**Foldable mini quadcopter with a phone camera view**

**Who and why**
- For adults and teenagers who want a first camera drone for the living room and a still garden. It lives in a pocket.
- We sell online under our own brand. Our returns are mostly units damaged in the parcel, or broken on the first hard landing.

**What it must do**
- Arrive ready to charge and fly, with nothing for the customer to fit.
- Fold and open by hand, stay open in flight, and last 1,000 folds.
- Stow in the hand controller's bay: 60 × 60 mm and 32 mm deep. The controller is a separate project.
- Weigh 30 g at most.
- Fly for 0.09 h (5.4 minutes) per charge, on a 3.7 V supply and 8 W in hover with the camera on.
- Lift at least 1.3 times its own weight at full throttle.
- Send 640 × 480 pictures to a phone, at least 10 a second.
- Answer its 2.4 GHz controller at 25 m.

**What it must survive**
- 10 N upward on one foot, as in a hard landing.
- 10 N from a finger that pushes an open arm further open at its rotor.
- A 1 m fall on a hard floor.

**Interfaces and rules**
- Charges from our existing 5 V lead: two-pin plug, 1.25 mm pitch.
- The battery must be cleared for air freight (UN 38.3).
- Our returns bench must be able to replace an arm with ordinary bench tools.

**Business**
- 200,000 a year.
- Retail USD 39 with the controller; the aircraft may cost USD 9 to make.
- The maker is a general consumer-products firm with plastics, metalwork, finishing and assembly lines. It has regular suppliers of electronics, batteries, small motors, springs, rubber, castings, fasteners and packaging.

**Design reasoning**

**Four arms round a square body**

The bay decides the layout. I have 60 × 60 × 32 mm for a machine that wants large, slow propellers when it flies. Ideal hover power at a given thrust is inversely proportional to propeller diameter, so every millimetre that I can fold away helps the 8 W limit.

I first consider folding the arms in pairs along two sides. With hinges 31.7 mm apart and 17 mm from hinge to rotor, the two motors on one side would run into each other. Stacking them fails too: a motor pod is 20.4 mm high, and two make 41 mm. So each arm gets a side of its own, and all four swing the same way, like a pinwheel. After 113° each rotor lies opposite the middle of a side, 22.2 mm from the centre. The outermost point is then the latch on the pod, at 26.9 mm, so the stowed aircraft is 53.8 mm square with its blades laid along the sides.

This layout also makes all four arms identical. At 800,000 arms a year and USD 9 an aircraft, one arm design in two mouldings is worth more than any refinement that needs left and right versions.

Stowed blades of 44 mm would meet tip to tip at the corners. I take 37 mm. A 30 mm propeller would need 23% more ideal power.

**Keeping 25 grams in the air**

Four motors weigh 7.2 g and the cell 6 g. With mouldings, boards and camera I expect 25.5 g, or 6.4 g of thrust a rotor. I estimate that this takes 26,700 rpm and 0.3 mN·m, which is 0.84 W at each shaft.

Brushless motors would last longer, but each needs a three-phase bridge. A brushed coreless motor needs one transistor and a diode, and the cost target settles it. I choose size 615: 6 mm across, 15 mm long, 0.8 mm shaft, in its own sintered bushes. It is rated at 0.35 mN·m and peaks at 0.9. Full throttle takes about 0.45, so it is for bursts only. I expect it to lift 1.5 times the weight.

The propeller is moulded in polypropylene, which bends when it strikes something, and is pressed straight on the shaft. Three lands on a 0.7 mm circle grip the shaft, and the floor of the bore sets the height.

Eight watts for 0.09 h is 0.72 Wh, or 195 mAh at 3.7 V. I buy a 220 mAh pouch, 18.5 × 25 × 8 mm, with its own protection. At 25C it gives 5.5 A, against 4 A at full throttle.

**A hinge that must also pass two wires**

Each hinge has to carry landings, stop the arm at both ends, hold it open and let two motor leads through. I make the pivot a hollow 4.4 mm post on the lower shell. The arm's 9.5 mm knuckle turns on it, under a disc of the upper shell. The screw comes up through the post into a boss under the disc. Because the boss seats on the post, tightening the screw cannot clamp the knuckle, which keeps 0.1 mm of play above and below.

The knuckle is hollow, with a 7.4 mm bore. The 0.5 mm leads climb beside the post, cross the knuckle's rim under the disc and drop to the board. Nothing shows outside to snag. Folding re-bows the rise and slides the leads by less than 1 mm over the rim.

A landing of 10 N at 17 mm levers the knuckle against disc and lobe. Taken about the knuckle's far edge, the disc sees 10 × 21.75 / 9.5 = 23 N upward. I therefore make its plate 1.35 mm thick where the general wall is 0.95.

Pushing an open arm further gives 170 N·mm. The stop faces meet about 5.4 mm from the axis, so they carry 31 N, shared by both shells. Solid corners back them.

To hold the arm I compare a separate steel spring with a moulded finger. The finger costs nothing to fit, so it wins. It stands on the lower shell, about 1 mm thick, and its nose drops into a 120° groove in the knuckle. I estimate 15 mN·m to leave the groove. The motor's peak reaction is 0.9, so it cannot fold the arm, but a hard knock can, and that spares it. A steeper groove would hold harder, but dry ABS on ABS would nearly lock in it.

**Mouldings that open straight**

At this volume every structural piece is injection moulded. Polycarbonate would be tougher, but ABS is cheaper and fills thin walls readily. Most walls are 0.95 to 1.1 mm.

I split the shells at the height of the lens axis, and put the charging and switch opening across the same seam. No side opening then needs a slide in the tool. The detent nose is an undercut, which a blade of steel reaches through the lobe below it.

The arm is a box, 6 mm wide and 6.4 high, split along its length so that the leads can be laid in. The upper half grips the motor with four crush ribs; the lower half cups it and ends in the foot. A dowel holds the seam halfway along, and a loop snaps over a barb at the pod. Screws here would add at least four pieces and their weight at the rotors.

**Two boards over a cell**

The cell lies in the belly, whose underside is 2.4 mm above the ground. A squeezed foam pad holds it down and leaves it 1 mm to swell. The flight board sits on pegs above, and ribs of the upper shell clamp it.

One larger board could carry the video too, but the body has no room for it sideways. A second board stands on two four-pin headers, which hold it up, feed it and lead its heat away. The bought 0.3 megapixel camera matches the 640 × 480 picture. It looks out through a bezel trapped between the shells, and its flexible strip has an S-bend to free it from the board.

The power switch is rated at 50 mA, so it works only the gate of a transistor, which carries the motor current. The control aerial is a quarter-wave wire hoop across the tail; the Wi-Fi aerial is a chip at the left edge.

**Putting it together, and taking it apart**

Motors go into the arms, the leads are laid and the covers snapped on. The lower shell takes cell, pad, boards and then the arms, each lowered open so that the detent nose runs along its groove. Motor leads are soldered from above, and the cell's last. The upper shell closes, four screws go in from below and the propellers are pressed on.

To change an arm, the bench takes out the same four screws, turns the blades clear, lifts the upper shell and unsolders two leads.

**Where it stands against the brief**

- Stowed size: met with the blades turned along the sides, 53.8 mm square and 28.7 high.
- Nothing for the customer to fit: met, as the propellers are pressed on in assembly. Folds by hand: met, with at most 26 / 17 = 1.5 N at the rotor, where the brief's finger pushes with 10. Staying open: to be tested; friction could move the 15 mN·m anywhere from 8 to 26.
- Mass: 25.5 g expected, to be weighed.
- Hover power: missed on my estimate, 2.3 A × 3.7 V = 8.5 W. Blade pitch and motor winding must be matched on a thrust stand until hover draws at most 8 / 3.7 = 2.16 A, which may cost thrust at full throttle.
- Flight time: to be tested. 0.22 Ah / 2.3 A is 0.096 h, which leaves only 6% in the cell.
- Thrust: 1.5 times the weight expected, to be tested.
- 10 N on a foot: to be tested; I estimate up to 30 MPa at the hinge, against about 42 for ABS.
- 10 N on an open arm: missed on my estimate, 44 MPa in the corner of the stop against about 42 for ABS, so it may yield. The corner needs a larger radius, worked out to bring the stress well below 42 MPa; it may take height from the arm's flange, and the knuckle's lower edge must be rounded to clear it. To be tested.
- 1 m fall and 1,000 folds: to be tested. The leads and the dry detent are what I expect to wear. The fall brings 0.0255 × 9.81 × 1 = 0.25 J, which 10 N would take 25 mm to stop, so the hinge will see more than 10 N. That peak has to be worked out first, and the arm or hinge strengthened if its stress passes 42 MPa.
- Arriving undamaged: not shown. The packaging is still to be designed, to keep load off the blades and pods, and then dropped as a parcel.
- Pictures: about 13 a second expected, to be tested.
- 25 m range: to be tested. The two radios sit close together, and their isolation is unmeasured.
- Charging plug: met for pins and pitch; its fit is to be tried. UN 38.3: to be shown by the cell supplier's report.
- Arm replacement: possible with a screwdriver and a soldering iron; to be tried on the bench.
- 200,000 a year: moulding suits it; tool capacity is to be confirmed.
- Cost: not costed; all pieces, with the hinge switches called for below, must be priced against the USD 9 before release. Brushed motors, identical arms, ABS, the moulded detent and tools without slides serve it.

One danger is left: stowed rotors are 31.4 mm apart and the propellers are 37 across, so the blades strike each other if the motors start while folded, and can catch the fingers that hold them. Nothing mechanical prevents that. Each hinge needs a small switch that senses the open arm, and the flight board must start no motor until all four are open; this adds cost, and weight that counts against hover power. Room for each switch is still to be found beside the detent finger, without cutting into the solid corners that back the stops.

The model that follows has none of these three changes yet. All three hold up its release: one protects fingers, and the brief asks for the other two.

design.py (build123d, millimetres) builds the pieces and their assembly, and ends with product, the parts list, where each made piece names the folder of its shop programs. Its other words: bodies: what moves as one, the first standing still; joins: how the copies of a body hold; joints: a tree, each at 0 in the pose drawn; holds_by: the pair that keeps a setting, or hand, or load; stops: copies that meet at the end of a range; followers: pushed along until they touch; cables: drawn only; order: each copy with the way it comes from, and how far; show: about six seconds of the product at work; limbs: a latch, tab or flap that bends as part of its piece; yearly: how many are made in a year; spec: the ratings, loads, sizes and flows of such a product; drives: what moves each axis; balances: it walks, flies, swims or balances. Part 1 of 2:

FILE: design.py
"""Foldable pocket quadcopter with a Wi-Fi camera. The nose points to -y; the charging socket is on its right side, -x."""
import functools
import math

from build123d import *


# ---- Layout
HINGE_SQUARE = 31.7            # between neighbouring arm hinges
HINGE = HINGE_SQUARE / 2
ARM_LENGTH = 17                # hinge to rotor
FOLD = 113                     # degrees, anticlockwise, from open to stowed
CORNERS = {"front right": 225, "front left": 315, "rear left": 45, "rear right": 135}
BLADE_ANGLES = {"front right": -42, "front left": 46, "rear left": -41, "rear right": 47}
ANTICLOCKWISE = ("front right", "rear left")
WALL = 0.95                    # a little over the least that fills in ABS
DRAFT = 1
LEAN = math.tan(math.radians(DRAFT))
PLAY = 0.1
LEAD_IN = 0.3
ROOT_R = 0.25

# ---- Body outline and heights
SEAM = 14.8                    # where the shells meet
SKIRT_BOTTOM, LEDGE = 12.1, 17
WAIST_SIDE, WAIST_END = 13.7, 14.6
STOP_REACH = 6                 # the open stop's face ends this far from its hinge
FLANK_REACH = 5.4              # the stowed stop's face ends this far along the arm

# ---- Crown: corners of one eighth of it
APEX, PLATEAU, EAVE = 23.8, 23, 18.1
NOTCH_X, EAVE_X = 7.4, 11.8
SHOULDER = (9.7, 5.3)
RIDGE_TIP = 8.1
TAIL_Y, TAIL_HALF, TAIL_APEX, TAIL_TOP = 13.4, 8.9, 9.3, 20.3
TAIL_RECESS = (-6.9, 4.9)
TAIL_SLIT = 3.3
HOOD_TOP = 19.2
NOSE_WIDTH, NOSE_FACE, NOSE_SEAT = 7, -14.4, -13.5
COLLAR_D, COLLAR_FACE = 7.6, -15                         # round the lens
PORT_FACE, PORT_HOOD, PORT_CHIN, PORT_CHIN_BOTTOM = -14.2, 8.6, 11.3, 10.4
PORT_WIDTH, PORT_NOTCH, PORT_NOTCH_END = 4.9, 3, -12.5

# ---- Hinge: post and detent finger are of the lower shell, the stops of both
KNUCKLE_D, KNUCKLE_BORE = 9.5, 7.4
BEARING_LAND = 1.1             # the floor of the knuckle, which turns on the post
KNUCKLE_ROOM = KNUCKLE_D / 2 + 0.2
ARM_BOTTOM, ARM_SEAM, ARM_TOP = SKIRT_BOTTOM + PLAY, 15.8, 18.6
LOBE_BOTTOM, DISC_BOTTOM, DISC_TOP = 9.8, ARM_TOP + PLAY, 21
RIM_WIDTH, RIM_HEIGHT = 0.55, 0.3
DISC_CEILING = 19.35           # the disc is thicker than the walls, as a landing pries it up
LOBE_FACE, LOBE_FLOOR = LOBE_BOTTOM + RIM_HEIGHT, 11.1
LOBE_HOLLOW = 110              # half angle; toward its neck the lobe is solid
POST_D, POST_BORE, POST_TOP = 4.4, 4.6, 16.3
BOSS_D, SPIGOT_D, SPIGOT_LENGTH = 4.2, 2.6, 0.8          # the disc's boss seats on the post, and its spigot locates the shells
PILOT_D, PILOT_END = 1.1, DISC_TOP - RIM_HEIGHT - WALL
GUIDE_ANGLES, GUIDE_BOTTOM = (50, 130, 230, 310), 17.7   # four gussets on the boss, whose ends are the knuckle's upper bearing
SCREW_D, SCREW_LENGTH, SCREW_HEAD, SCREW_HEAD_HEIGHT = 1.4, 8, 2.7, 1.16
SCREW_SEAT, SCREW_WELL, SCREW_HOLE, SCREW_BOSS = SKIRT_BOTTOM - WALL, 3.1, 1.6, 5.2
FLANGE_R, FLANGE_BOTTOM, FLANGE_TOP, FLANGE_TO = 5.9, 12.6, 16.8, 332
BUTTRESS_R, UPPER_BUTTRESS_R = 6.9, 5.7                  # back both stops
STOP_ANGLE, STOP_ROOT_R = 225, 0.35
GATE_MOUTH, GATE_WIDTH = 4, 2.8                          # the leads' way under the disc: its sloping sides gather them
NECK_REACH, NECK_HALF = 9.1, 3.2
FOOTING = 6.7                  # the neck widens under the stops, this far along each side from its hinge
FINGER_R, FINGER_ROOT, FINGER_TIP, FINGER_TOP = 5.15, 3.6, 1.8, 18.5     # detent finger
FINGER_FOOT, FINGER_ROOM = 11, NECK_HALF - WALL
GROOVE_DEPTH, GROOVE_ANGLE, GROOVE_ROOT_R = 0.35, 120, 0.3               # the vee, before its root is rounded; wide, so that the nose rides out of it dry
NOSE_R, NOSE_ANGLE, NOSE_PRELOAD = 0.45, 56, 0.3         # 0.12 takes up the knuckle's play, and the rest keeps the finger bent
DETENT_WINDOW_R = 4
LAMP_WINDOW_R, LAMP_WINDOW, LAMP_SIDE = 7.4, (1.2, 1.6), 1.35
LAMP_RELIEF = 0.7              # the floor is bevelled under each lamp
MARK_D, MARK_DEPTH = 1, 0.15
LOBE_MARK_R, BLADE_MARK_R = 2.9, 4.5

BOX_WIDTH, BOX_LENGTH, BOX_BOTTOM, BOX_CORNER, BOX_EDGE = 21.4, 28.8, 2.4, 1.3, 0.6
BOX_INNER_CORNER = 2.4         # the corners carry the hinges
VENT_LENGTH, VENT_WIDTH, VENT_ROWS = 14, 2.1, (-10.9, -6.6, 6.6, 10.9)
LABEL, LABEL_DEPTH = (14.6, 8.2), 0.1
BOX_FLOOR = BOX_BOTTOM + WALL + LABEL_DEPTH
DIMPLE_X, DIMPLE_D = 8.7, 1.8

# ---- Arm and pod
ARM_WIDTH, ARM_WALL = 6, 1.05
CHANNEL_ROOF = ARM_TOP - ARM_WALL
POD_D, POD_TOP = 8.4, 23.4
POD_HOLE = 3.9                 # small enough to leave a ring that fills
CUP_BOTTOM, CUP_BOTTOM_D, CUP_CONE = 3, 5, 6.4
FOOT_D = 2.2
WINDOW_SILL, WINDOW_R, WINDOW_ANGLE = 19.6, 2.9, 48
DUCT_WIDTH, DUCT_REACH, DUCT_BOTTOM = 3.5, 5.7, 5.3
POD_DIMPLE_R, POD_DIMPLE_D = 3, 0.9
LOOP_R, LOOP_BAND, LOOP_CORNER = 4.35, 1, 0.8
LOOP_TOP, LOOP_ROOT, LOOP_FOOT = 19.3, 12.2, 10.9
LOOP_GAP, LOOP_SPAN = 25, 39   # half angles of its opening and of its legs
BARB_REACH, BARB_ANGLE, BARB_SLOPE = 0.33, 19, 10        # its top slopes, too little to push the band off
BARB_ROOM = 0.15               # under the band, so that the loop snaps home before the seam is shut
BARB_TOP = LOOP_TOP - LOOP_BAND - BARB_ROOM
DOWEL_AT, DOWEL_D, DOWEL_GRIP, DOWEL_LENGTH, DOWEL_BOSS = (8.8, -1.1), 1.4, 1.3, 2, 3.3      # pressed into a hexagon
DOWEL_VENT = 0.7
GRIP_X, GRIP_Y = 5.9, 0.6      # a tongue of the upper half holds the leads down on the cover's floor

# ---- Motor, size 615
MOTOR_D, MOTOR_LENGTH, SHAFT_D, SHAFT_OUT = 6, 15, 0.8, 5
MOTOR_TOP = POD_TOP - ARM_WALL
MOTOR_BOTTOM = MOTOR_TOP - MOTOR_LENGTH
MOTOR_ROOM, MOTOR_END_ROOM = 6.2, 0.3
MOTOR_SEAT, CRUSH_RIB, CRUSH_LENGTH = 5.8, 0.5, 1.8      # four vee ribs, which the can flattens by 0.1
CAN_WALL, CAN_LENGTH, STEM_D, STEM_LENGTH, BUSH_D, BUSH_LENGTH = 0.25, 14.2, 2, 10, 1.6, 1.2
MAGNET_D, MAGNET_TOP, MAGNET_LENGTH, WINDING_D, WINDING_BORE = 4.4, -1, 8.8, 5.25, 4.65

# ---- Propeller
HUB_D, HUB_BOTTOM, HUB_TOP = 3.5, 23.9, 28.7
HUB_BORE, HUB_GRIP = 1, 0.7    # three lands in the bore bite on the shaft
HUB_STOP = MOTOR_TOP + SHAFT_OUT
HUB_VENT, HUB_EDGE = 0.6, 0.8
BLADE_Z, BLADE_EDGE, BLADE_CAMBER = 26.7, 0.5, 0.04
# radius, width in plan, blade angle, thickness
BLADE = [(1, 2.6, 30, 1.1), (2.6, 3.9, 28, 1.05), (4.5, 4.7, 26, 1), (7, 5.5, 23, 0.95), (9.5, 6.1, 20, 0.95), (12, 6.3, 17, 0.9),
         (14, 6, 15, 0.9), (15.8, 5.1, 14, 0.85), (17, 4.1, 13, 0.85), (17.8, 2.9, 12, 0.8), (18.3, 1.7, 12, 0.7), (18.5, 0.7, 12, 0.55)]

# ---- Electrics
BOARD_Z, BOARD_T = 13.8, 0.8
BOARD_TOP = BOARD_Z + BOARD_T
BOARD_X, BOARD_FRONT, BOARD_REAR, BOARD_CORNER = 12.4, -12.3, 12.9, 21.6
CAMERA_SIDE, CAMERA_FRONT, CAMERA_BACK = 6, -11.6, -10.1
CAMERA_RIB_WIDTH, CAMERA_RIB_BOTTOM = 8.6, 15.9          # a forked rib under the crown keeps the camera upright
BOARD_TAB_X, BOARD_TAB, BOARD_NOTCH, BOARD_NOTCH_Y = -13, 9, CAMERA_SIDE + 0.8, CAMERA_BACK + 0.2
PEG_X, PEG_Y, PEG_D, PEG_HOLE, PEG_RIB, PEG_BOSS = 11.1, 6.3, 1.1, 1.3, 2.6, 2.6
CELL_PAD, PAD_CORNER = (6, 10, 3.5), 1                   # on bare board; open-cell and squeezed by a third, it holds the cell down with under 1 N
HEADER, HEADER_PITCH, HEADER_PIN, HEADER_HOLE, HEADER_TAIL = (3.4, 2.54, 2), 1.27, 0.4, 0.7, 1.2     # 2 x 2 pins
HEADERS = [(7.5, 2.8), (-5.9, -3.2)]                     # they carry the video board, feed it and lead its heat away
VIDEO_Z = BOARD_TOP + HEADER[2]
VIDEO_TOP = VIDEO_Z + BOARD_T
VIDEO_LEFT, VIDEO_RIGHT, VIDEO_FRONT, VIDEO_REAR, VIDEO_CORNER = 10, -7.8, -7.4, 8, 2.6
WIFI_AERIAL = (8.7, -2.4)                                # a chip at the left edge, lying fore and aft
WIFI_CLEAR = (6.6, -4.6, 0.6)                            # neither board has a plane beyond this x, between these y
CELL, CELL_Z, CELL_TAPE, CELL_STEP = (18.5, 25, 8), BOX_FLOOR, 3.4, 2.8      # over tape and protection strip; it may swell by 1
SOCKET, SOCKET_X, SOCKET_MOUTH = (4.2, 4.25, 3.4), -10.7, 2.6     # Molex PicoBlade 53261-0271, two pins at 1.25
SWITCH, SWITCH_X, SWITCH_FRONT, SWITCH_TRAVEL = (2.6, 6.7, 1.4), -10.8, 1.6, 1.5      # MSK-12C02
SLIDER, SLIDER_ROOM = (2.5, 1.3, 0.9), 1                 # its long handle stands 0.7 proud of the port
BEZEL_D, BEZEL_FRONT, BEZEL_EARS, BEZEL_EAR_HEIGHT = 5.8, -15.5, 8.4, 1.8
LENS_D, LENS_FRONT = 3.8, -15.9
FLEX_WIDTH, FLEX_T, FLEX_Z, FLEX_TAB, FLEX_TAB_WIDTH = 4, 0.12, 15.8, 1.5, 9.6
FLEX_END = VIDEO_FRONT + 2
LEAD_D, LEAD_PITCH, CELL_LEAD_D, BEND_R, DUCT_LEAD_R = 0.5, 0.55, 0.9, 1.8, 4.1
MOTOR_PAD_R, MOTOR_PAD_SIDE = 9.4, 0.7                   # solder holes, from the hinge along and across the diagonal
CELL_PADS = {"plus": (-4.7, -11), "minus": (4.7, -11)}
AERIAL_D, AERIAL_PADS, AERIAL_TOP = 0.4, [(-5.2, 11.6), (5.2, 11.6)], (7.6, 20.7)     # its feed and its dead end; y and z of its top
LEAD_Z = ARM_BOTTOM + BEARING_LAND + LEAD_D / 2
LEAD_CHANNEL = [(DOWEL_AT[0], 1.2, 13.9), *[(GRIP_X + x, GRIP_Y, LEAD_Z) for x in (0.7, -0.7)]]      # the pair's middle: past the dowel, under the tongue
LEAD_RISE = (2.8, 85, 14.1)                              # radius, angle and height beside the post
LEAD_GATE = [(-3.4, 0.1, 18.8), (-4.2, -0.6, 19), (-6.9, -0.9, 18.8), (-8.4, -0.6, 18.3)]

ABOVE = (Align.CENTER, Align.CENTER, Align.MIN)
BELOW = (Align.CENTER, Align.CENTER, Align.MAX)


# ---------------------------------------------------------------- helpers
def polar(radius, degrees):
    return radius * math.cos(math.radians(degrees)), radius * math.sin(math.radians(degrees))


def turned(point, degrees):
    c, s = polar(1, degrees)
    return point[0] * c - point[1] * s, point[0] * s + point[1] * c


def hinge_place(angle):
    """On the hinge's axis at floor level, with +x along the open arm."""
    return Location((*polar(HINGE * math.sqrt(2), angle), 0), (0, 0, angle))


def rotor_place(angle, z, turn):
    return Location((*polar(HINGE * math.sqrt(2) + ARM_LENGTH, angle), z), (0, 0, turn))


def on_corner(name, x, y, z):
    """A point of the open arm at that corner, in the product's frame."""
    return list((hinge_place(CORNERS[name]) * Location((x, y, z))).position)


HINGES = [hinge_place(angle) for angle in CORNERS.values()]
PEGS = [(a * PEG_X, b * PEG_Y) for a in (-1, 1) for b in (-1, 1)]


def inset(points, by):
    """An anticlockwise outline moved inward, with mitred corners."""
    out = []
    for a, b, c in zip(points[-1:] + points[:-1], points, points[1:] + points[:1]):
        u, v = (Vector(b) - Vector(a)).normalized(), (Vector(c) - Vector(b)).normalized()
        shift = Vector(-u.Y - v.Y, u.X + v.X) * (by / (1 + u.dot(v)))
        out.append((b[0] + shift.X, b[1] + shift.Y))
    return out


def oblong(x0, x1, y0, y1):
    return [(x0, y0), (x1, y0), (x1, y1), (x0, y1)]


def prism(points, z0, z1, angle=DRAFT):
    """The outline at z0, drawn out to z1 and narrowing by the draft angle."""
    with BuildPart() as part:
        with BuildSketch(Plane.XY.offset(z0)):
            Polygon(*points, align=None)
        extrude(amount=abs(z1 - z0), dir=(0, 0, z1 - z0))
        draft(part.faces().filter_by(Axis.Z, reverse=True), Plane((0, 0, z0), z_dir=(0, 0, z1 - z0)), angle)
    return part.part


def spun(profile, start=0, end=360):
    """A profile of (radius, z) revolved about z."""
    with BuildPart() as part:
        with BuildSketch(Plane.XZ.rotated((0, 0, start))):
            Polygon(*profile, align=None)
        revolve(axis=Axis.Z, revolution_arc=end - start)
    return part.part


def pin(d, z0, z1, angle=DRAFT):
    """A round of diameter d at z0 that narrows toward z1."""
    return spun([(0, z0), (d / 2, z0), (d / 2 - abs(z1 - z0) * math.tan(math.radians(angle)), z1), (0, z1)])


def vee(angle, radius, length):
    """A vee that opens toward +x; its point is rounded about the origin."""
    point = Vector(-radius / math.sin(math.radians(angle / 2)), 0)
    with BuildSketch() as outline:
        Polygon(point, *[point + polar(length, side * angle / 2) for side in (-1, 1)], align=None)
        fillet(outline.vertices().sort_by(Axis.X)[0], radius)
    return outline.sketch


def body_outline():
    """Each side runs from the stop of one stowed arm through its waist to the stop of the next open arm."""
    flank = [Vector(HINGE, -HINGE) + Vector(turned((along, ARM_WIDTH / 2), FOLD - 45)) for along in (KNUCKLE_D / 4, FLANK_REACH)]
    points = []
    for side, waist in enumerate((WAIST_SIDE, WAIST_END) * 2):
        run = [*((p.X, p.Y) for p in flank), (waist, 0), (HINGE, HINGE - STOP_REACH), (HINGE, HINGE - 0.75 * KNUCKLE_D / 2)]
        points += [turned(p, 90 * side) for p in run]
    return points


# ---------------------------------------------------------------- upper shell
def crown(wall):
    """The faceted roof, or with a wall the room under it: plateau, side, ridge and eave facets, eight times."""
    apex, notch, eave, shoulder = Vector(0, 0, APEX), Vector(NOTCH_X, 0, PLATEAU), Vector(EAVE_X, 0, EAVE), Vector(*SHOULDER, PLATEAU)
    edge = shoulder - notch
    plateau, side = (notch - apex).cross(edge), (eave - notch).cross(edge)
    tip = Vector(RIDGE_TIP, RIDGE_TIP, APEX - RIDGE_TIP * (plateau.X + plateau.Y) / plateau.Z)
    ridge = Vector(1, 1, -(side.X + side.Y) / side.Z).cross(tip - shoulder)
    with BuildPart() as eighth:
        with BuildSketch(Plane.XY.offset(SEAM - 1)):
            Polygon((0, 0), (HINGE + 1, 0), (HINGE + 1, HINGE + 1), align=None)
        extrude(amount=APEX)
        for point, normal in ((apex, plateau), (notch, side), (tip, ridge), (eave, edge.cross(Vector(0, 0, 1)))):
            split(bisect_by=Plane(point - normal.normalized() * wall, z_dir=normal), keep=Keep.BOTTOM)
        mirror(about=Plane.XZ)
    with BuildPart() as roof:
        with PolarLocations(0, 4):
            add(eighth.part)
        with Locations((0, 0, LEDGE - wall)):
            Box(3 * HINGE, 3 * HINGE, LEDGE, align=BELOW)
    return roof.part


@functools.cache
def upper_body(wall):
    """The outside of the upper shell, or with a wall the room in it."""
    tail = [(0, TAIL_APEX - 3), (TAIL_HALF, TAIL_Y - 3), (TAIL_HALF, TAIL_Y), (-TAIL_HALF, TAIL_Y), (-TAIL_HALF, TAIL_Y - 3)]
    with BuildPart() as body:
        add(crown(wall))
        add(prism(inset(body_outline(), wall), SEAM, APEX + 1), mode=Mode.INTERSECT)
        add(prism(inset(tail, wall), SEAM, TAIL_TOP - wall))
        add(prism(oblong(TAIL_RECESS[0] - wall, TAIL_RECESS[1] + wall, TAIL_Y - wall, HINGE + 1), SEAM, TAIL_TOP, -DRAFT), mode=Mode.SUBTRACT)
        add(prism(inset(oblong(-NOSE_WIDTH / 2, NOSE_WIDTH / 2, NOSE_FACE, -NOTCH_X), wall), SEAM, HOOD_TOP - wall))
        add(prism(inset(oblong(PORT_FACE, -NOTCH_X, -PORT_HOOD / 2, PORT_HOOD / 2), wall), SEAM, HOOD_TOP - wall))
        if wall:
            add(nose_seat(SEAM, LEDGE), mode=Mode.SUBTRACT)
            with Locations(*HINGES):
                add(buttress(UPPER_BUTTRESS_R, DISC_TOP), mode=Mode.SUBTRACT)
    return body.part


def nose_seat(z0, z1):
    """The front wall is flat inside, where the bezel's ears bear."""
    return prism(oblong(-BEZEL_EARS / 2 - 1, BEZEL_EARS / 2 + 1, -HINGE, NOSE_SEAT), z0, z1, -DRAFT)


def lens_hole():
    with BuildPart() as hole:
        with BuildSketch(Plane.XZ.offset(-CAMERA_FRONT)):
            with Locations((0, SEAM)):
                Circle(BEZEL_D / 2 + PLAY)
        extrude(amount=CAMERA_FRONT - LENS_FRONT)
    return hole.part


def collar(z1):
    """One shell's half of the ring round the lens, from the seam toward z1."""
    with BuildPart() as ring:
        with BuildSketch(Plane.XZ.offset(-NOSE_SEAT)):
            with Locations((0, SEAM)):
                Circle(COLLAR_D / 2)
        extrude(amount=NOSE_SEAT - LENS_FRONT)
        add(prism(oblong(-COLLAR_D, COLLAR_D, COLLAR_FACE, NOSE_SEAT - WALL / 2), SEAM, z1), mode=Mode.INTERSECT)
    return ring.part


def camera_rib():
    """It straddles the sensor block."""
    half, middle = CAMERA_SIDE / 2 + PLAY / 2, (CAMERA_FRONT + CAMERA_BACK) / 2
    fork = [(half + LEAD_IN, CAMERA_RIB_BOTTOM), (half + PLAY / 2, CAMERA_RIB_BOTTOM + LEAD_IN), (half, SEAM + half)]
    with BuildPart() as rib:
        add(prism(oblong(-CAMERA_RIB_WIDTH / 2, CAMERA_RIB_WIDTH / 2, middle - WALL / 2, middle + WALL / 2), CAMERA_RIB_BOTTOM, APEX, -0.7 * DRAFT))
        add(upper_body(WALL / 2), mode=Mode.INTERSECT)
        with BuildSketch(Plane.XZ):
            Polygon(*fork, *[(-x, z) for x, z in reversed(fork)], align=None)
        extrude(amount=HINGE, mode=Mode.SUBTRACT)
    return rib.part


def port(z1):
    """The opening for the charging socket and the switch, from the seam to z1."""
    return prism(oblong(PORT_FACE - 1, PORT_FACE + 2, -PORT_WIDTH / 2, PORT_WIDTH / 2), SEAM, z1)


def knuckle_room(z0, z1):
    """Room for an arm's knuckle, and beside it for the detent finger."""
    with BuildPart() as room:
        add(pin(2 * KNUCKLE_ROOM, z0, z1, DRAFT / 2))
        add(prism(oblong(-BUTTRESS_R - WALL, -POST_D * 0.75, -FINGER_ROOM - PLAY, FINGER_ROOM + PLAY), z0, z1))
    return room.part


def buttress(reach, z1):
    """Fills the corners behind both stops of a hinge, from the seam to z1."""
    with BuildPart() as blocks:
        add(prism(oblong(-reach, 0, POST_D / 2, reach + WALL), SEAM, z1, -DRAFT))
        mirror(about=Plane.XZ)
    return blocks.part


def disc_room():
    """The hollow under a hinge disc, and the gate through which the motor leads leave it."""
    with BuildPart() as room:
        add(pin(KNUCKLE_D - 2 * WALL, DISC_BOTTOM, DISC_CEILING))
        with BuildSketch(Plane.YZ.offset(-BOSS_D / 2)):
            Polygon((-GATE_MOUTH / 2, DISC_BOTTOM), (GATE_MOUTH / 2, DISC_BOTTOM), (GATE_WIDTH / 2, DISC_CEILING), (-GATE_WIDTH / 2, DISC_CEILING), align=None)
        extrude(amount=BOSS_D / 2 - FINGER_R - 2 * WALL)
    return room.part


def disc_boss():
    """The boss that takes the hinge screw, with its spigot and its gussets."""
    r, spigot, tip, guide = BOSS_D / 2, SPIGOT_D / 2, POST_TOP - SPIGOT_LENGTH, KNUCKLE_BORE / 2 - PLAY
    with BuildPart() as boss:
        with Locations(*[Rotation(0, 0, angle) for angle in GUIDE_ANGLES]):
            add(prism(oblong(PILOT_D, KNUCKLE_D / 2, -WALL / 2, WALL / 2), GUIDE_BOTTOM, DISC_CEILING, -DRAFT))
        add(spun([(0, GUIDE_BOTTOM), (guide - LEAD_IN, GUIDE_BOTTOM), (guide, GUIDE_BOTTOM + LEAD_IN), (guide, DISC_BOTTOM), (guide + WALL / 2, DISC_BOTTOM),
                  (guide + WALL / 2, DISC_CEILING), (0, DISC_CEILING)]), mode=Mode.INTERSECT)
        add(spun([(0, tip), (spigot - 0.2, tip), (spigot, tip + LEAD_IN), (spigot, POST_TOP), (r - PLAY / 2, POST_TOP), (r, DISC_CEILING - ROOT_R),
                  (r + ROOT_R, DISC_CEILING), (0, DISC_CEILING)]))
    return boss.part


@functools.cache
def make_upper_shell():
    r, lean = KNUCKLE_D / 2, (DISC_TOP - DISC_BOTTOM) * LEAN
    disc = spun([(0, DISC_BOTTOM), (r, DISC_BOTTOM), (r - lean, DISC_TOP), (r - RIM_WIDTH, DISC_TOP), (r - RIM_WIDTH - PLAY, DISC_TOP - RIM_HEIGHT),
                 (0, DISC_TOP - RIM_HEIGHT)])
    tip = POST_TOP - SPIGOT_LENGTH
    pilot = spun([(0, tip), (SCREW_D / 2, tip), (PILOT_D / 2, tip + LEAD_IN), (PILOT_D / 2, PILOT_END), (0, PILOT_END)])
    with BuildPart() as ribs:                             # they hold the flight board down on its seats
        with Locations(*PEGS):
            add(prism(oblong(-WALL / 2, WALL / 2, -PEG_RIB / 2, PEG_RIB / 2), BOARD_TOP, APEX, -0.7 * DRAFT))
        add(crown(WALL / 2), mode=Mode.INTERSECT)
    with BuildPart() as shell:
        add(upper_body(0))
        add(collar(APEX))
        add(upper_body(WALL), mode=Mode.SUBTRACT)
        with Locations(*HINGES):
            add(knuckle_room(SEAM, DISC_BOTTOM), mode=Mode.SUBTRACT)
            add(disc)
            add(disc_room(), mode=Mode.SUBTRACT)
            add(disc_boss())
            add(pilot, mode=Mode.SUBTRACT)
        add(ribs.part)
        add(lens_hole(), mode=Mode.SUBTRACT)
        add(camera_rib())
        add(port(HOOD_TOP - WALL), mode=Mode.SUBTRACT)
        add(prism(oblong(PORT_FACE - 1, PORT_NOTCH_END, -PORT_NOTCH / 2, PORT_NOTCH / 2), HOOD_TOP + 1, HOOD_TOP - WALL - PLAY), mode=Mode.SUBTRACT)
    return shell.part


# ---------------------------------------------------------------- lower shell
def battery_box(wall):
    with BuildPart() as box:
        with BuildSketch(Plane.XY.offset(SKIRT_BOTTOM + wall)):
            RectangleRounded(BOX_WIDTH - 2 * wall, BOX_LENGTH - 2 * wall, BOX_INNER_CORNER if wall else BOX_CORNER)
        extrude(amount=(BOX_FLOOR if wall else BOX_BOTTOM) - SKIRT_BOTTOM - wall, taper=DRAFT)
        fillet(box.faces().sort_by(Axis.Z)[0].edges(), BOX_EDGE - wall / 3)
    return box.part


def finger_pocket():
    """The well that frees a detent finger down to its foot, and lets the lamp above it shine on its window."""
    end, floor = WALL - NECK_REACH, SKIRT_BOTTOM + WALL
    with BuildPart() as pocket:
        add(prism(oblong(end, -FINGER_R + PLAY / 2, -FINGER_ROOM, FINGER_ROOM), floor, FINGER_FOOT))
        with BuildSketch(Plane.XZ):
            Polygon((end - LAMP_RELIEF, floor), (end + PLAY, floor - LAMP_RELIEF - PLAY), (end + PLAY, floor), align=None)
        extrude(amount=FINGER_ROOM - PLAY, both=True)
    return pocket.part


def detent_window():
    """The steel that forms the underside of the finger's nose comes up through here."""
    half = FINGER_ROOT / 2 + PLAY
    with BuildPart() as window:
        add(prism(oblong(-FINGER_R - PLAY, -DETENT_WINDOW_R + PLAY, -half, half), LOBE_BOTTOM, FINGER_TOP - WALL, 0.8 * DRAFT))
        fillet(window.faces().sort_by(Axis.X)[-1].edges().filter_by(lambda e: e.length > FINGER_ROOT + 1), WALL / 2)
    return window.part


def seat_radius(round_r):
    """From the hinge's axis to the centre of a round that lies in a groove."""
    return KNUCKLE_D / 2 - GROOVE_DEPTH + round_r / math.sin(math.radians(GROOVE_ANGLE / 2))


def detent_finger():
    """It clicks into the knuckle's grooves at both ends of the fold, and rubs on the knuckle between them; it is drawn unbent."""
    back, front = -FINGER_R - WALL - 1.5 * PLAY, 2 * PLAY - FINGER_R
    tip = NOSE_PRELOAD - seat_radius(NOSE_R) + NOSE_R
    with BuildPart() as nose:
        with BuildSketch(Plane.XY.offset(FINGER_TOP)):
            with Locations((tip - NOSE_R, 0)):
                add(vee(NOSE_ANGLE, NOSE_R, 2 * WALL), rotation=180)
        extrude(amount=-WALL)
        split(bisect_by=Plane((tip - LEAD_IN - PLAY, 0, FINGER_TOP), z_dir=(1, 0, 1)), keep=Keep.BOTTOM)
        split(bisect_by=Plane.YZ.offset(-FINGER_R), keep=Keep.TOP)
    with BuildPart() as finger:
        with BuildSketch(Plane.YZ):
            Polygon((-FINGER_ROOT / 2, FINGER_FOOT), (FINGER_ROOT / 2, FINGER_FOOT), (FINGER_TIP / 2, FINGER_TOP), (-FINGER_TIP / 2, FINGER_TOP), align=None)
        extrude(amount=back)
        add(prism(oblong(back, front, -FINGER_ROOT, FINGER_ROOT), FINGER_FOOT, FINGER_TOP), mode=Mode.INTERSECT)
        add(nose.part)
        add(detent_window(), mode=Mode.SUBTRACT)
    return finger.part


def knuckle_seat():
    """The knuckle's room down to the lobe, rounded at the foot of the stops."""
    with BuildPart() as seat:
        add(pin(2 * KNUCKLE_ROOM, SEAM, SKIRT_BOTTOM, DRAFT / 2))
        fillet(seat.faces().sort_by(Axis.Z)[0].edges(), STOP_ROOT_R)
    return seat.part


def toe_outline():
    """From the end of the open stop, tangent to the lobe."""
    return [polar(POST_D, STOP_ANGLE - 10), polar(STOP_REACH, STOP_ANGLE - 5), polar(STOP_REACH, STOP_ANGLE), polar(KNUCKLE_D / 2 - PLAY, STOP_ANGLE + 35)]


def stop_toe():
    """A web under the flange and a bevel on it tie the open stop to the lobe."""
    with BuildPart() as toe:
        add(prism(toe_outline(), SKIRT_BOTTOM, LOBE_BOTTOM))
        add(prism(oblong(POST_D, STOP_REACH - LEAD_IN, -WALL, STOP_ROOT_R), SKIRT_BOTTOM, SKIRT_BOTTOM + STOP_ROOT_R + PLAY, 40), rotation=(0, 0, STOP_ANGLE))
    return toe.part


def post():
    """The pivot, hollow for the screw, with a socket for the disc's spigot."""
    r, socket, floor = POST_D / 2, (SPIGOT_D + PLAY) / 2, POST_TOP - SPIGOT_LENGTH - PLAY
    top = r - (POST_TOP - SKIRT_BOTTOM) * LEAN * 0.6
    return spun([(SCREW_HOLE / 2, SKIRT_BOTTOM), (r + ROOT_R, SKIRT_BOTTOM), (r, SKIRT_BOTTOM + ROOT_R), (top, POST_TOP - LEAD_IN), (top - 0.2, POST_TOP),
                 (socket + PLAY, POST_TOP), (socket, POST_TOP - LEAD_IN), (socket, floor), (SCREW_HOLE / 2, floor)])


@functools.cache
def lower_room():
    """All that is hollow in the lower shell, from its open side."""
    floor = SKIRT_BOTTOM + WALL
    with BuildPart() as room:
        add(prism(inset(body_outline(), WALL), SEAM, floor))
        add(nose_seat(SEAM, floor), mode=Mode.SUBTRACT)
        add(prism(oblong(TAIL_RECESS[0] + TAIL_SLIT, TAIL_RECESS[1] - TAIL_SLIT, TAIL_Y, HINGE), SEAM, floor, -DRAFT), mode=Mode.SUBTRACT)
        with Locations(*HINGES):
            add(buttress(BUTTRESS_R, floor), mode=Mode.SUBTRACT)
        add(battery_box(WALL))
        with BuildSketch(Plane.XY.offset(floor)):         # the cell's lead-in
            RectangleRounded(BOX_WIDTH - 2 * WALL + 2 * LEAD_IN, BOX_LENGTH - 2 * WALL - 2 * LEAD_IN, BOX_INNER_CORNER)
        extrude(amount=-2 * LEAD_IN, taper=35)
        add(prism(inset(oblong(PORT_FACE, -NOTCH_X, -PORT_CHIN / 2, PORT_CHIN / 2), WALL), SEAM, PORT_CHIN_BOTTOM + WALL))
        add(port(PORT_CHIN_BOTTOM + WALL))
        with Locations(*HINGES):
            add(knuckle_room(SEAM, floor))
            add(knuckle_seat())
            add(spun([(SCREW_BOSS / 2, SKIRT_BOTTOM), (SCREW_BOSS / 2 + PLAY, LOBE_FLOOR), (KNUCKLE_BORE / 2, LOBE_FLOOR), (KNUCKLE_BORE / 2 + PLAY, SKIRT_BOTTOM)],
                     -LOBE_HOLLOW, LOBE_HOLLOW))
            add(finger_pocket())
    return room.part


@functools.cache
def make_lower_shell():
    r, floor = KNUCKLE_D / 2, SKIRT_BOTTOM + WALL
    screw_way = spun([(0, LOBE_BOTTOM), (r - RIM_WIDTH, LOBE_BOTTOM), (r - RIM_WIDTH - PLAY, LOBE_FACE), (SCREW_WELL / 2 + PLAY, LOBE_FACE), (SCREW_WELL / 2, SCREW_SEAT),
                      (SCREW_HOLE / 2, SCREW_SEAT), (SCREW_HOLE / 2, SKIRT_BOTTOM), (0, SKIRT_BOTTOM)])
    with BuildPart() as footings:
        with Locations(*HINGES):
            add(prism([polar(FOOTING * math.sqrt(2), a) for a in (90, 180, 270)], SKIRT_BOTTOM, LOBE_BOTTOM))
        add(prism(body_outline(), SEAM, LOBE_BOTTOM), mode=Mode.INTERSECT)
    with BuildPart() as shell:
        add(prism(body_outline(), SEAM, SKIRT_BOTTOM))
        add(footings.part)
        add(battery_box(0))
        add(collar(LOBE_BOTTOM))
        add(prism(oblong(PORT_FACE, -NOTCH_X, -PORT_CHIN / 2, PORT_CHIN / 2), SEAM, PORT_CHIN_BOTTOM))
        with Locations(*HINGES):
            add(pin(KNUCKLE_D, SKIRT_BOTTOM, LOBE_BOTTOM))
            add(stop_toe())
            add(prism(oblong(-NECK_REACH, -POST_D * 0.75, -NECK_HALF, NECK_HALF), SKIRT_BOTTOM, LOBE_BOTTOM))
        add(lower_room(), mode=Mode.SUBTRACT)
        add(lens_hole(), mode=Mode.SUBTRACT)
        with Locations(*HINGES):
            add(post())
            add(screw_way, mode=Mode.SUBTRACT)
            add(detent_window(), mode=Mode.SUBTRACT)
            add(detent_finger())
        with BuildSketch(Plane.XY.offset(LOBE_FLOOR)):    # lamp windows, beside the box
            for place, side in zip(HINGES, (-1, 1, -1, 1)):
                with Locations(place * Location((-LAMP_WINDOW_R, side * LAMP_SIDE))):
                    RectangleRounded(*LAMP_WINDOW, 0.4)
        extrude(amount=LOBE_BOTTOM - LOBE_FLOOR, mode=Mode.SUBTRACT)
        with Locations(*[hinge_place(angle) * Location((LOBE_MARK_R, 0)) for name, angle in CORNERS.items() if name not in ANTICLOCKWISE]):
            add(pin(MARK_D, LOBE_FACE, LOBE_FACE + MARK_DEPTH), mode=Mode.SUBTRACT)
        peg, end = PEG_D / 2, BOARD_TOP - PLAY / 2
        with Locations(*PEGS):                            # the board's seats and pegs
            add(spun([(0, floor - WALL / 2), (PEG_BOSS / 2, floor - WALL / 2), (PEG_BOSS / 2 - PLAY / 2, BOARD_Z), (peg, BOARD_Z), (peg, end - LEAD_IN), (peg - 0.2, end), (0, end)]))
        with BuildSketch(Plane.XY.offset(BOX_BOTTOM)):
            with Locations(*[(0, y) for y in VENT_ROWS]):
                SlotOverall(VENT_LENGTH, VENT_WIDTH)
        extrude(amount=BOX_FLOOR - BOX_BOTTOM, taper=DRAFT, mode=Mode.SUBTRACT)
        with BuildSketch(Plane.XY.offset(BOX_BOTTOM)):
            RectangleRounded(*LABEL, 1)
            with GridLocations(2 * DIMPLE_X, 0, 2, 1):
                Circle(DIMPLE_D / 2)
        extrude(amount=LABEL_DEPTH, mode=Mode.SUBTRACT)
    return shell.part


# ---------------------------------------------------------------- arm: origin on the hinge's axis at floor level, +x toward the rotor
POD = Location((ARM_LENGTH, 0, 0))


def beam(z1):
    return prism(oblong(0, ARM_LENGTH, -ARM_WIDTH / 2, ARM_WIDTH / 2), ARM_SEAM, z1)


def flange(z1):
    """One half's part of the flange that meets the open stop, from the seam to z1."""
    inner = KNUCKLE_BORE / 2 + LEAD_IN
    return spun([(inner, ARM_SEAM), (FLANGE_R, ARM_SEAM), (FLANGE_R - abs(z1 - ARM_SEAM) * LEAN, z1), (inner, z1)], STOP_ANGLE + 0.5, FLANGE_TO)


def post_bore():
    """The bearing in the knuckle's floor, with a lead-in for the post."""
    r, top = POST_BORE / 2, ARM_BOTTOM + BEARING_LAND
    return spun([(0, ARM_BOTTOM), (r + LEAD_IN, ARM_BOTTOM), (r, ARM_BOTTOM + LEAD_IN), (r, top), (0, top)])


def detent_grooves():
    """One groove faces the finger when the arm is open, the other when it is stowed."""
    with BuildPart() as grooves:
        with BuildSketch(Plane.XY.offset(ARM_BOTTOM)):
            with PolarLocations(seat_radius(GROOVE_ROOT_R), 2, 180 - FOLD, FOLD, endpoint=True):
                add(vee(GROOVE_ANGLE, GROOVE_ROOT_R, 3 * GROOVE_DEPTH))
        extrude(amount=ARM_TOP - ARM_BOTTOM)
    return grooves.part


@functools.cache
def arm_room():
    """The leads' channel and the motor's seat in the upper half."""
    half, r, ribs = ARM_WIDTH / 2 - ARM_WALL, MOTOR_ROOM / 2, MOTOR_TOP - CRUSH_LENGTH
    with BuildPart() as room:
        add(prism(oblong(POST_BORE / 2, ARM_LENGTH, -half, half), ARM_SEAM, CHANNEL_ROOF))
        add(prism(oblong(0, GRIP_X, -ARM_WIDTH / 2, ARM_WIDTH / 2), CHANNEL_ROOF - 0.2, ARM_TOP), mode=Mode.SUBTRACT)
        with Locations(POD):
            add(pin(POD_D + PLAY, ARM_SEAM, ARM_TOP, -DRAFT), mode=Mode.SUBTRACT)
            add(spun([(0, ARM_SEAM), (r + 2 * PLAY, ARM_SEAM), (r + PLAY / 2, ARM_SEAM + LEAD_IN), (r - PLAY / 5, MOTOR_TOP), (0, MOTOR_TOP)]))
        with BuildSketch(Plane.XY.offset(WINDOW_SILL)):
            with Locations(POD), PolarLocations(MOTOR_SEAT / 2 + CRUSH_RIB, 4):
                RegularPolygon(CRUSH_RIB, 4)
        extrude(amount=MOTOR_TOP - WINDOW_SILL, mode=Mode.SUBTRACT)
        with Locations(POD):                              # the ribs' lead-in
            add(spun([(0, WINDOW_SILL - LEAD_IN), (r, WINDOW_SILL - LEAD_IN), (r, WINDOW_SILL), (MOTOR_SEAT / 2 - PLAY / 5, ribs), (0, ribs)]))
    return room.part


def knuckle_bore():
    """The knuckle is open at its top and hollow down to the cover's floor, so that the leads rise through its whole height."""
    r = KNUCKLE_BORE / 2
    return spun([(0, ARM_SEAM), (r - (ARM_TOP - ARM_SEAM) * LEAN, ARM_SEAM), (r, ARM_TOP - LEAD_IN), (r + 0.2, ARM_TOP), (0, ARM_TOP)])


def lead_grip():
    """A wall across the channel; its tongue enters the cover and has a notch for both leads."""
    half, x0, x1, floor = ARM_WIDTH / 2 - ARM_WALL, GRIP_X - ARM_WALL / 2, GRIP_X + ARM_WALL / 2, ARM_BOTTOM + BEARING_LAND
    with BuildPart() as grip:
        add(prism(oblong(x0, x1, -half - PLAY, half + PLAY), ARM_SEAM, CHANNEL_ROOF, -DRAFT))
        add(prism(oblong(x0, x1, PLAY - half, half - PLAY), ARM_SEAM, floor + PLAY / 2, 0.6 * DRAFT))
        add(prism(oblong(x0 - PLAY, x1 + PLAY, GRIP_Y - LEAD_PITCH - PLAY / 2, GRIP_Y + LEAD_PITCH + PLAY / 2), floor, floor + LEAD_D), mode=Mode.SUBTRACT)
    return grip.part


def barb():
    root, tip = (POD_D - WALL) / 2, LOOP_R + BARB_REACH
    top = [(r, BARB_TOP + (LOOP_R - r) * math.tan(math.radians(BARB_SLOPE))) for r in (tip, root)]
    return spun([(root, ARM_SEAM), (POD_D / 2, ARM_SEAM), (tip, BARB_TOP - LEAD_IN), *top], -BARB_ANGLE, BARB_ANGLE)


@functools.cache
def make_arm():
    with BuildPart() as arm:
        add(pin(KNUCKLE_D, ARM_SEAM, ARM_TOP))
        add(beam(ARM_TOP))
        add(flange(FLANGE_TOP))
        with Locations(POD):
            add(pin(POD_D, ARM_SEAM, POD_TOP))
            add(barb())
        chamfer(arm.faces().sort_by(Axis.Z)[-1].edges(), LEAD_IN)
        add(arm_room(), mode=Mode.SUBTRACT)
        add(knuckle_bore(), mode=Mode.SUBTRACT)
        add(detent_grooves(), mode=Mode.SUBTRACT)
        add(lead_grip())
        with Locations(POD):
            add(pin(POD_HOLE, POD_TOP, MOTOR_TOP), mode=Mode.SUBTRACT)
            with PolarLocations(0, 4, 45):
                add(pod_window(), mode=Mode.SUBTRACT)
            with Locations((-POD_DIMPLE_R, 0)):
                add(pin(POD_DIMPLE_D, POD_TOP, POD_TOP - LABEL_DEPTH), mode=Mode.SUBTRACT)
        tip, boss = ARM_SEAM - DOWEL_LENGTH, DOWEL_BOSS / 2 - LEAD_IN
        with Locations(DOWEL_AT):
            add(spun([(0, tip), (DOWEL_D / 2 - 0.2, tip), (DOWEL_D / 2, tip + LEAD_IN), (DOWEL_D / 2, ARM_SEAM), (boss, ARM_SEAM),
                      (boss + PLAY / 2, CHANNEL_ROOF), (0, CHANNEL_ROOF)]))
    return arm.part


def wedge(start, end, z0, z1, reach=POD_D):
    """A sector about the pod's axis between two angles, drafted from z0 to z1."""
    return prism([(0, 0), polar(reach, start), polar(reach, end)], z0, z1)


def pod_window():
    with BuildPart() as window:
        add(wedge(-WINDOW_ANGLE / 2, WINDOW_ANGLE / 2, POD_TOP, WINDOW_SILL))
        add(pin(2 * WINDOW_R, POD_TOP, WINDOW_SILL, -DRAFT), mode=Mode.SUBTRACT)
    return window.part


@functools.cache
def cover_room():
    """The knuckle's hollow, the channel, the duct and the motor's cup in the lower half."""
    half, duct, floor, ledge = ARM_WIDTH / 2 - ARM_WALL, DUCT_WIDTH / 2 - ARM_WALL, ARM_BOTTOM + BEARING_LAND, MOTOR_BOTTOM - MOTOR_END_ROOM
    with BuildPart() as room:
        add(pin(KNUCKLE_BORE, ARM_SEAM, floor))
        add(prism(oblong(0, ARM_LENGTH, -half, half), ARM_SEAM, floor))
        with Locations(POD):
            add(pin(POD_D + PLAY, ARM_SEAM, floor, -DRAFT), mode=Mode.SUBTRACT)
            add(spun([(0, ARM_SEAM), (MOTOR_ROOM / 2 + 2.5 * PLAY, ARM_SEAM), (MOTOR_ROOM / 2 + PLAY, ARM_SEAM - LEAD_IN), (MOTOR_ROOM / 2, ledge),
                      (MOTOR_D / 2 - 0.4, ledge),
                      (MOTOR_D / 2 - 0.45, CUP_CONE - LEAD_IN), (CUP_BOTTOM_D / 2 - 0.7, CUP_BOTTOM + ARM_WALL), (0, CUP_BOTTOM + ARM_WALL)]))
            add(prism(oblong(ARM_WALL - DUCT_REACH, 0, -duct - PLAY, duct + PLAY), ARM_SEAM, DUCT_BOTTOM + ARM_WALL, 0.8 * DRAFT))
    return room.part


def loop_reliefs():
    """The cup's wall is left out behind the latch loop's legs, so that they can spring; their roots are rounded."""
    with BuildPart() as behind:
        add(pin(2 * LOOP_R, ARM_SEAM, LOOP_ROOT))
        fillet(behind.faces().sort_by(Axis.Z)[0].edges(), WALL / 2)
    with BuildPart() as reliefs:
        add(wedge(LOOP_GAP - 2, LOOP_SPAN + 2, ARM_SEAM, LOOP_ROOT))
        mirror(about=Plane.XZ)
        add(behind.part, mode=Mode.INTERSECT)
    return reliefs.part


def loop_gap():
    """The opening of the latch loop, which takes the barb."""
    return wedge(-LOOP_GAP, LOOP_GAP, LOOP_FOOT - 1, LOOP_TOP - LOOP_BAND)

def latch_loop():
    """Two legs and a band on the cup, which snap over the barb on the pod's outer side; the legs bend by 1.3 per cent as it passes."""
    inner, outer = MOTOR_D / 2 + 0.6, LOOP_R + WALL + PLAY / 2
    with BuildPart() as loop:
        add(wedge(-LOOP_SPAN, LOOP_SPAN, ARM_SEAM, LOOP_TOP))
        fillet(loop.faces().sort_by(Axis.Z)[-1].edges().filter_by(lambda e: abs(e.center().Y) > 1), LOOP_CORNER)
        add(wedge(-LOOP_SPAN, LOOP_SPAN, ARM_SEAM, LOOP_FOOT - 1))
        add(spun([(inner, LOOP_FOOT - 0.4), (outer - PLAY, LOOP_ROOT - LEAD_IN), (outer, ARM_SEAM), (outer - PLAY / 2, LOOP_TOP), (LOOP_R + LEAD_IN, LOOP_TOP),
                  (LOOP_R, LOOP_TOP - LEAD_IN), (LOOP_R, ARM_SEAM), (inner, ARM_SEAM)], -90, 90), mode=Mode.INTERSECT)
        add(loop_gap(), mode=Mode.SUBTRACT)
    return loop.part


def dowel_socket():
    """A hexagon whose flats the dowel crushes, with a lead-in and a vent through the floor."""
    floor = ARM_BOTTOM + BEARING_LAND
    with BuildPart() as socket:
        with BuildSketch(Plane.XY.offset(floor)):
            RegularPolygon(DOWEL_GRIP / 2, 6, major_radius=False)
        extrude(amount=ARM_SEAM - floor)
        add(spun([(0, ARM_SEAM), (DOWEL_D / 2 + 0.2, ARM_SEAM), (DOWEL_D / 2 - 0.2, ARM_SEAM - 2 * LEAD_IN), (0, ARM_SEAM - 2 * LEAD_IN)]))
        add(pin(DOWEL_VENT, floor, ARM_BOTTOM))
    return socket.part


@functools.cache
def make_arm_cover():
    r, floor = POD_D / 2, ARM_BOTTOM + BEARING_LAND
    with BuildPart() as cup:
        add(spun([(0, ARM_SEAM), (r, ARM_SEAM), (r - (ARM_SEAM - CUP_CONE) * LEAN, CUP_CONE), (CUP_BOTTOM_D / 2 + 0.15, CUP_BOTTOM), (FOOT_D / 2, CUP_BOTTOM),
                  (FOOT_D / 2 - CUP_BOTTOM * LEAN, 0), (0, 0)]))
        rims = cup.edges().filter_by(GeomType.CIRCLE)
        fillet(rims.sort_by(Axis.Z)[0], 0.8)
        fillet(cup.edges().filter_by(GeomType.CIRCLE).filter_by(lambda e: abs(e.arc_center.Z - CUP_BOTTOM) < 0.01 and e.radius > FOOT_D), 0.5)
        fillet(cup.edges().filter_by(GeomType.CIRCLE).filter_by(lambda e: abs(e.radius - FOOT_D / 2) < 0.01), ROOT_R)
    with BuildPart() as duct:
        add(prism(oblong(-DUCT_REACH, -MOTOR_D / 3, -DUCT_WIDTH / 2, DUCT_WIDTH / 2), ARM_BOTTOM, DUCT_BOTTOM))
        fillet(duct.faces().sort_by(Axis.X)[0].edges().filter_by(lambda e: e.center().Z < ARM_BOTTOM - 1), 0.6)
    with BuildPart() as cover:
        add(pin(KNUCKLE_D, ARM_SEAM, ARM_BOTTOM))
        add(beam(ARM_BOTTOM))
        add(flange(FLANGE_BOTTOM))
        with Locations(POD):
            add(cup.part)
            add(duct.part)
            add(latch_loop())
        add(cover_room(), mode=Mode.SUBTRACT)
        with Locations(POD):
            add(loop_reliefs(), mode=Mode.SUBTRACT)
        add(post_bore(), mode=Mode.SUBTRACT)
        add(detent_grooves(), mode=Mode.SUBTRACT)
        with Locations(DOWEL_AT):
            add(pin(DOWEL_BOSS, ARM_SEAM, floor, -DRAFT))
            add(dowel_socket(), mode=Mode.SUBTRACT)
    return cover.part


# ---------------------------------------------------------------- propellers: origin on the axis at floor level
def blade_chord(radius, width, angle):
    """Trailing and leading edge of the blade on +x of an anticlockwise propeller."""
    half = Vector(0, width / 2, width / 2 * math.tan(math.radians(angle)))
    return Vector(radius, 0, BLADE_Z) - half, Vector(radius, 0, BLADE_Z) + half


def blade_section(radius, width, angle, thickness):
    (trailing, leading), land = blade_chord(radius, width, angle), Vector(0, 0, BLADE_EDGE / 2)
    middle, half = Vector(radius, 0, BLADE_Z + BLADE_CAMBER * width), Vector(0, 0, thickness / 2)
    with BuildLine() as section:
        ThreePointArc(trailing + land, middle + half, leading + land)
        Line(leading + land, leading - land)
        Spline(leading - land, middle - half, trailing - land)
        Line(trailing - land, trailing + land)
    return Face(section.wire())


def hub_bore():
    """Three lands with relieved corners and a lead-in; the shaft's end stops on the bore's floor."""
    with BuildPart() as bore:
        with BuildSketch(Plane.XY.offset(HUB_BOTTOM)):
            Circle(HUB_BORE / 2)
            RegularPolygon(HUB_GRIP / 2, 3, major_radius=False, rotation=30, mode=Mode.INTERSECT)
        extrude(amount=HUB_STOP - HUB_BOTTOM)
        add(spun([(0, HUB_BOTTOM), (HUB_BORE / 2 + PLAY, HUB_BOTTOM), (HUB_VENT / 2, HUB_BOTTOM + 2 * LEAD_IN), (0, HUB_BOTTOM + 2 * LEAD_IN)]))
    return bore.part


@functools.cache
def make_propeller_ccw():
    r = HUB_D / 2
    with BuildPart() as blade:
        loft([blade_section(*row) for row in BLADE])
    with BuildPart() as propeller:
        add(spun([(0, HUB_BOTTOM), (r - 2 * PLAY, HUB_BOTTOM), (r, BLADE_Z), (r - PLAY, HUB_TOP), (0, HUB_TOP)]))
        fillet(propeller.faces().sort_by(Axis.Z)[-1].edges(), HUB_EDGE)
        with PolarLocations(0, 2):
            add(blade.part)
        add(hub_bore(), mode=Mode.SUBTRACT)
        add(pin(HUB_VENT, HUB_STOP, HUB_TOP, 0), mode=Mode.SUBTRACT)
    return propeller.part


@functools.cache
def make_propeller_cw():
    _, width, angle, thickness = next(row for row in BLADE if row[0] == BLADE_MARK_R)
    underside = Location((BLADE_MARK_R, 0, BLADE_Z + BLADE_CAMBER * width - thickness / 2), (-angle, 0, 0))
    with BuildPart() as propeller:
        mirror(make_propeller_ccw(), about=Plane.XZ)
        with PolarLocations(0, 2), Locations(underside), Locations((0, 0, MARK_DEPTH - MARK_D)):
            Sphere(MARK_D, mode=Mode.SUBTRACT)
    return propeller.part


# ---------------------------------------------------------------- bezel, boards and pads
def make_lens_bezel():
    """Along z, from its back at z = 0 to its front."""
    length, ears = CAMERA_FRONT - BEZEL_FRONT, CAMERA_FRONT - NOSE_SEAT
    with BuildPart() as bezel:
        Cylinder(BEZEL_D / 2, length, align=ABOVE)
        fillet(bezel.faces().sort_by(Axis.Z)[-1].edges(), LEAD_IN)
        with Locations((0, 0, ears)):
            Box(BEZEL_EARS, BEZEL_EAR_HEIGHT, WALL, align=BELOW)
        bore = LENS_D / 2 + PLAY
        add(spun([(0, 0), (bore + 0.2, 0), (bore, LEAD_IN), (bore, length), (0, length)]), mode=Mode.SUBTRACT)
    return bezel.part


def flight_board_outline():
    x, tab, notch = BOARD_X, BOARD_TAB / 2, BOARD_NOTCH / 2
    side, front, rear = BOARD_CORNER - x, BOARD_CORNER + BOARD_FRONT, BOARD_CORNER - BOARD_REAR
    return [(x, -side), (x, side), (rear, BOARD_REAR), (-rear, BOARD_REAR), (-x, side), (-x, tab + 0.6), (BOARD_TAB_X, tab), (BOARD_TAB_X, -tab), (-x, -tab - 0.6), (-x, -side), (-front, BOARD_FRONT),
            (-notch, BOARD_FRONT), (-notch, BOARD_NOTCH_Y - 0.4), (0.4 - notch, BOARD_NOTCH_Y), (notch - 0.4, BOARD_NOTCH_Y), (notch, BOARD_NOTCH_Y - 0.4), (notch, BOARD_FRONT), (front, BOARD_FRONT)]


def motor_pads(name):
    """The plus and the minus hole for the motor at that corner."""
    return [on_corner(name, -MOTOR_PAD_R, side * MOTOR_PAD_SIDE, 0)[:2] for side in (1, -1)]


def make_flight_board():
    with BuildPart() as board:
        with BuildSketch():
            Polygon(*flight_board_outline(), align=None)
            with Locations(*PEGS):
                Circle(PEG_HOLE / 2, mode=Mode.SUBTRACT)
            with Locations(*HEADERS), GridLocations(HEADER_PITCH, HEADER_PITCH, 2, 2):
                Circle(HEADER_HOLE / 2, mode=Mode.SUBTRACT)
        extrude(amount=BOARD_T)
    return board.part


def header_pins(x, y):
    return [(x + a * HEADER_PITCH / 2, y + b * HEADER_PITCH / 2) for b in (1, -1) for a in (-1, 1)]


def video_board_outline():
    """Its left corners are cut back further, clear of the motor leads."""
    left, right, front, rear, cut = VIDEO_LEFT, VIDEO_RIGHT, VIDEO_FRONT, VIDEO_REAR, VIDEO_CORNER
    return [(left - cut, front), (left, front + cut), (left, rear - cut - 1), (left - cut - 1, rear), (right + 1, rear), (right, rear - 1), (right, front + 1), (right + 1, front)]


def make_video_board():
    with BuildPart() as board:
        with BuildSketch():
            Polygon(*video_board_outline(), align=None)
            with Locations(*HEADERS), GridLocations(HEADER_PITCH, HEADER_PITCH, 2, 2):
                Circle(HEADER_HOLE / 2, mode=Mode.SUBTRACT)
        extrude(amount=BOARD_T)
    return board.part


def make_cell_pad():
    width, length, thickness = CELL_PAD
    with BuildPart() as foam:
        with BuildSketch():
            RectangleRounded(width, length, PAD_CORNER)
        extrude(amount=thickness)
    return foam.part


# ---------------------------------------------------------------- bought parts; the motor's origin is the middle of its top face
def make_motor_can():
    """The drawn steel can, with the stem that carries the magnet and both bushes."""
    r, stem, bush = MOTOR_D / 2, STEM_D / 2, BUSH_D / 2
    return spun([(bush, 0), (r - 0.2, 0), (r, -0.2), (r, -CAN_LENGTH), (r - CAN_WALL, -CAN_LENGTH), (r - CAN_WALL, -2 * CAN_WALL), (stem, -2 * CAN_WALL),
                 (stem, -STEM_LENGTH), (bush, -STEM_LENGTH)])


def make_motor_magnet():
    return spun(oblong(STEM_D / 2, MAGNET_D / 2, MAGNET_TOP - MAGNET_LENGTH, MAGNET_TOP))


def make_motor_bush():
    return spun(oblong(SHAFT_D / 2 + 0.015, BUSH_D / 2, -BUSH_LENGTH, 0))


def make_motor_end_cap():
    """It holds the brushes."""
    r, top = MOTOR_D / 2, 2.8 - MOTOR_LENGTH
    return spun([(0, -MOTOR_LENGTH), (r - PLAY, -MOTOR_LENGTH), (r - PLAY, -CAN_LENGTH), (r - CAN_WALL, -CAN_LENGTH), (r - CAN_WALL, top), (BUSH_D / 2, top),
                 (BUSH_D / 2, -CAN_LENGTH), (0, -CAN_LENGTH)])


def make_motor_rotor():
    """Shaft, cup winding, its hub and the commutator."""
    shaft, hub, end = SHAFT_D / 2, -STEM_LENGTH - PLAY, PLAY - CAN_LENGTH
    return spun([(0, SHAFT_OUT), (shaft - PLAY, SHAFT_OUT), (shaft, SHAFT_OUT - PLAY), (shaft, hub), (WINDING_BORE / 2, hub - 0.4), (WINDING_BORE / 2, MAGNET_TOP),
                 (WINDING_D / 2, MAGNET_TOP),
                 (WINDING_D / 2, hub - 1.4), (shaft + LEAD_IN, hub - 1.4), (shaft + LEAD_IN, end), (0, end)])


def make_screw():
    with BuildPart() as screw:
        add(spun([(0, -SCREW_LENGTH), (0.15, -SCREW_LENGTH), (SCREW_D / 2, 0.8 * SCREW_D - SCREW_LENGTH), (SCREW_D / 2, 0), (SCREW_HEAD / 2, 0),
                  (SCREW_HEAD / 2, SCREW_HEAD_HEIGHT), (0, SCREW_HEAD_HEIGHT)]))
        fillet(screw.faces().sort_by(Axis.Z)[-1].edges(), 0.5)
        with BuildSketch(Plane.XY.offset(SCREW_HEAD_HEIGHT)):
            Rectangle(1.5, 0.35)
            Rectangle(0.35, 1.5)
        extrude(amount=-0.7, mode=Mode.SUBTRACT)
    return screw.part


def make_cell():
    """A pouch; its tabs and protection strip lie under tape at the front end, which is low and leaves the camera 3 of room."""
    width, length, height = CELL
    with BuildPart() as cell:
        with Locations((0, CELL_TAPE / 2, 0)):
            Box(width, length - CELL_TAPE, height, align=ABOVE)
        fillet(cell.edges(), 1)
        with BuildSketch(Plane.YZ):
            with Locations((CELL_TAPE - length / 2, height / 2 - CELL_STEP / 2 + PLAY)):
                RectangleRounded(2 * CELL_TAPE, height - CELL_STEP - 2 * PLAY, 0.8)
        extrude(amount=width / 2 - 1.2, both=True)
    return cell.part


def make_header():
    """Its spacer stands on z = 0."""
    with BuildPart() as header:
        Box(*HEADER, align=ABOVE)
        with Locations((0, 0, HEADER[2] / 2)), GridLocations(HEADER_PITCH, HEADER_PITCH, 2, 2):
            Box(HEADER_PIN, HEADER_PIN, HEADER[2] + 2 * HEADER_TAIL)
    return header.part


def make_socket():
    """On z = 0, its mouth toward -x."""
    depth, width, height = SOCKET
    with BuildPart() as socket:
        with Locations((depth / 2 - SOCKET_MOUTH, 0, 0)):
            Box(depth, width, height, align=ABOVE)
        with Locations((-0.8, 0, 0)):
            Box(2.8, 7.6, 0.3, align=ABOVE)
        with BuildSketch(Plane.YZ.offset(-SOCKET_MOUTH)):
            with Locations((0, height / 2 + PLAY)):
                Rectangle(width - 0.9, height - 1)
                with GridLocations(1.25, 0, 2, 1):
                    Rectangle(0.3, 0.6, mode=Mode.SUBTRACT)
        extrude(amount=depth - 1, mode=Mode.SUBTRACT)
        with Locations((-SOCKET_MOUTH, 0, height / 2 + PLAY)):
            Box(1, width - 1.2, 1, mode=Mode.SUBTRACT)
        with Locations(*[(depth - SOCKET_MOUTH + 0.6, y, 0) for y in (-0.625, 0.625)]):
            Box(1.3, 0.3, 0.25, align=ABOVE)
    return socket.part


def make_switch():
    """Under z = 0, its slider toward -x."""
    with BuildPart() as switch:
        with Locations((SWITCH[0] / 2 - SWITCH_FRONT, 0, 0)):
            Box(*SWITCH, align=BELOW)
        with Locations((-SWITCH_FRONT, 0, -SWITCH[2] / 2)):
            Box(2 * SLIDER_ROOM, SLIDER[1] + SWITCH_TRAVEL, SLIDER[2] + 0.04, mode=Mode.SUBTRACT)
    return switch.part


def make_switch_slider():
    with BuildPart() as slider:
        with Locations((-SWITCH_FRONT + (SLIDER_ROOM - SLIDER[0]) / 2, 0, -SWITCH[2] / 2)):
            Box(SLIDER[0] + SLIDER_ROOM - 0.04, *SLIDER[1:])
    return slider.part
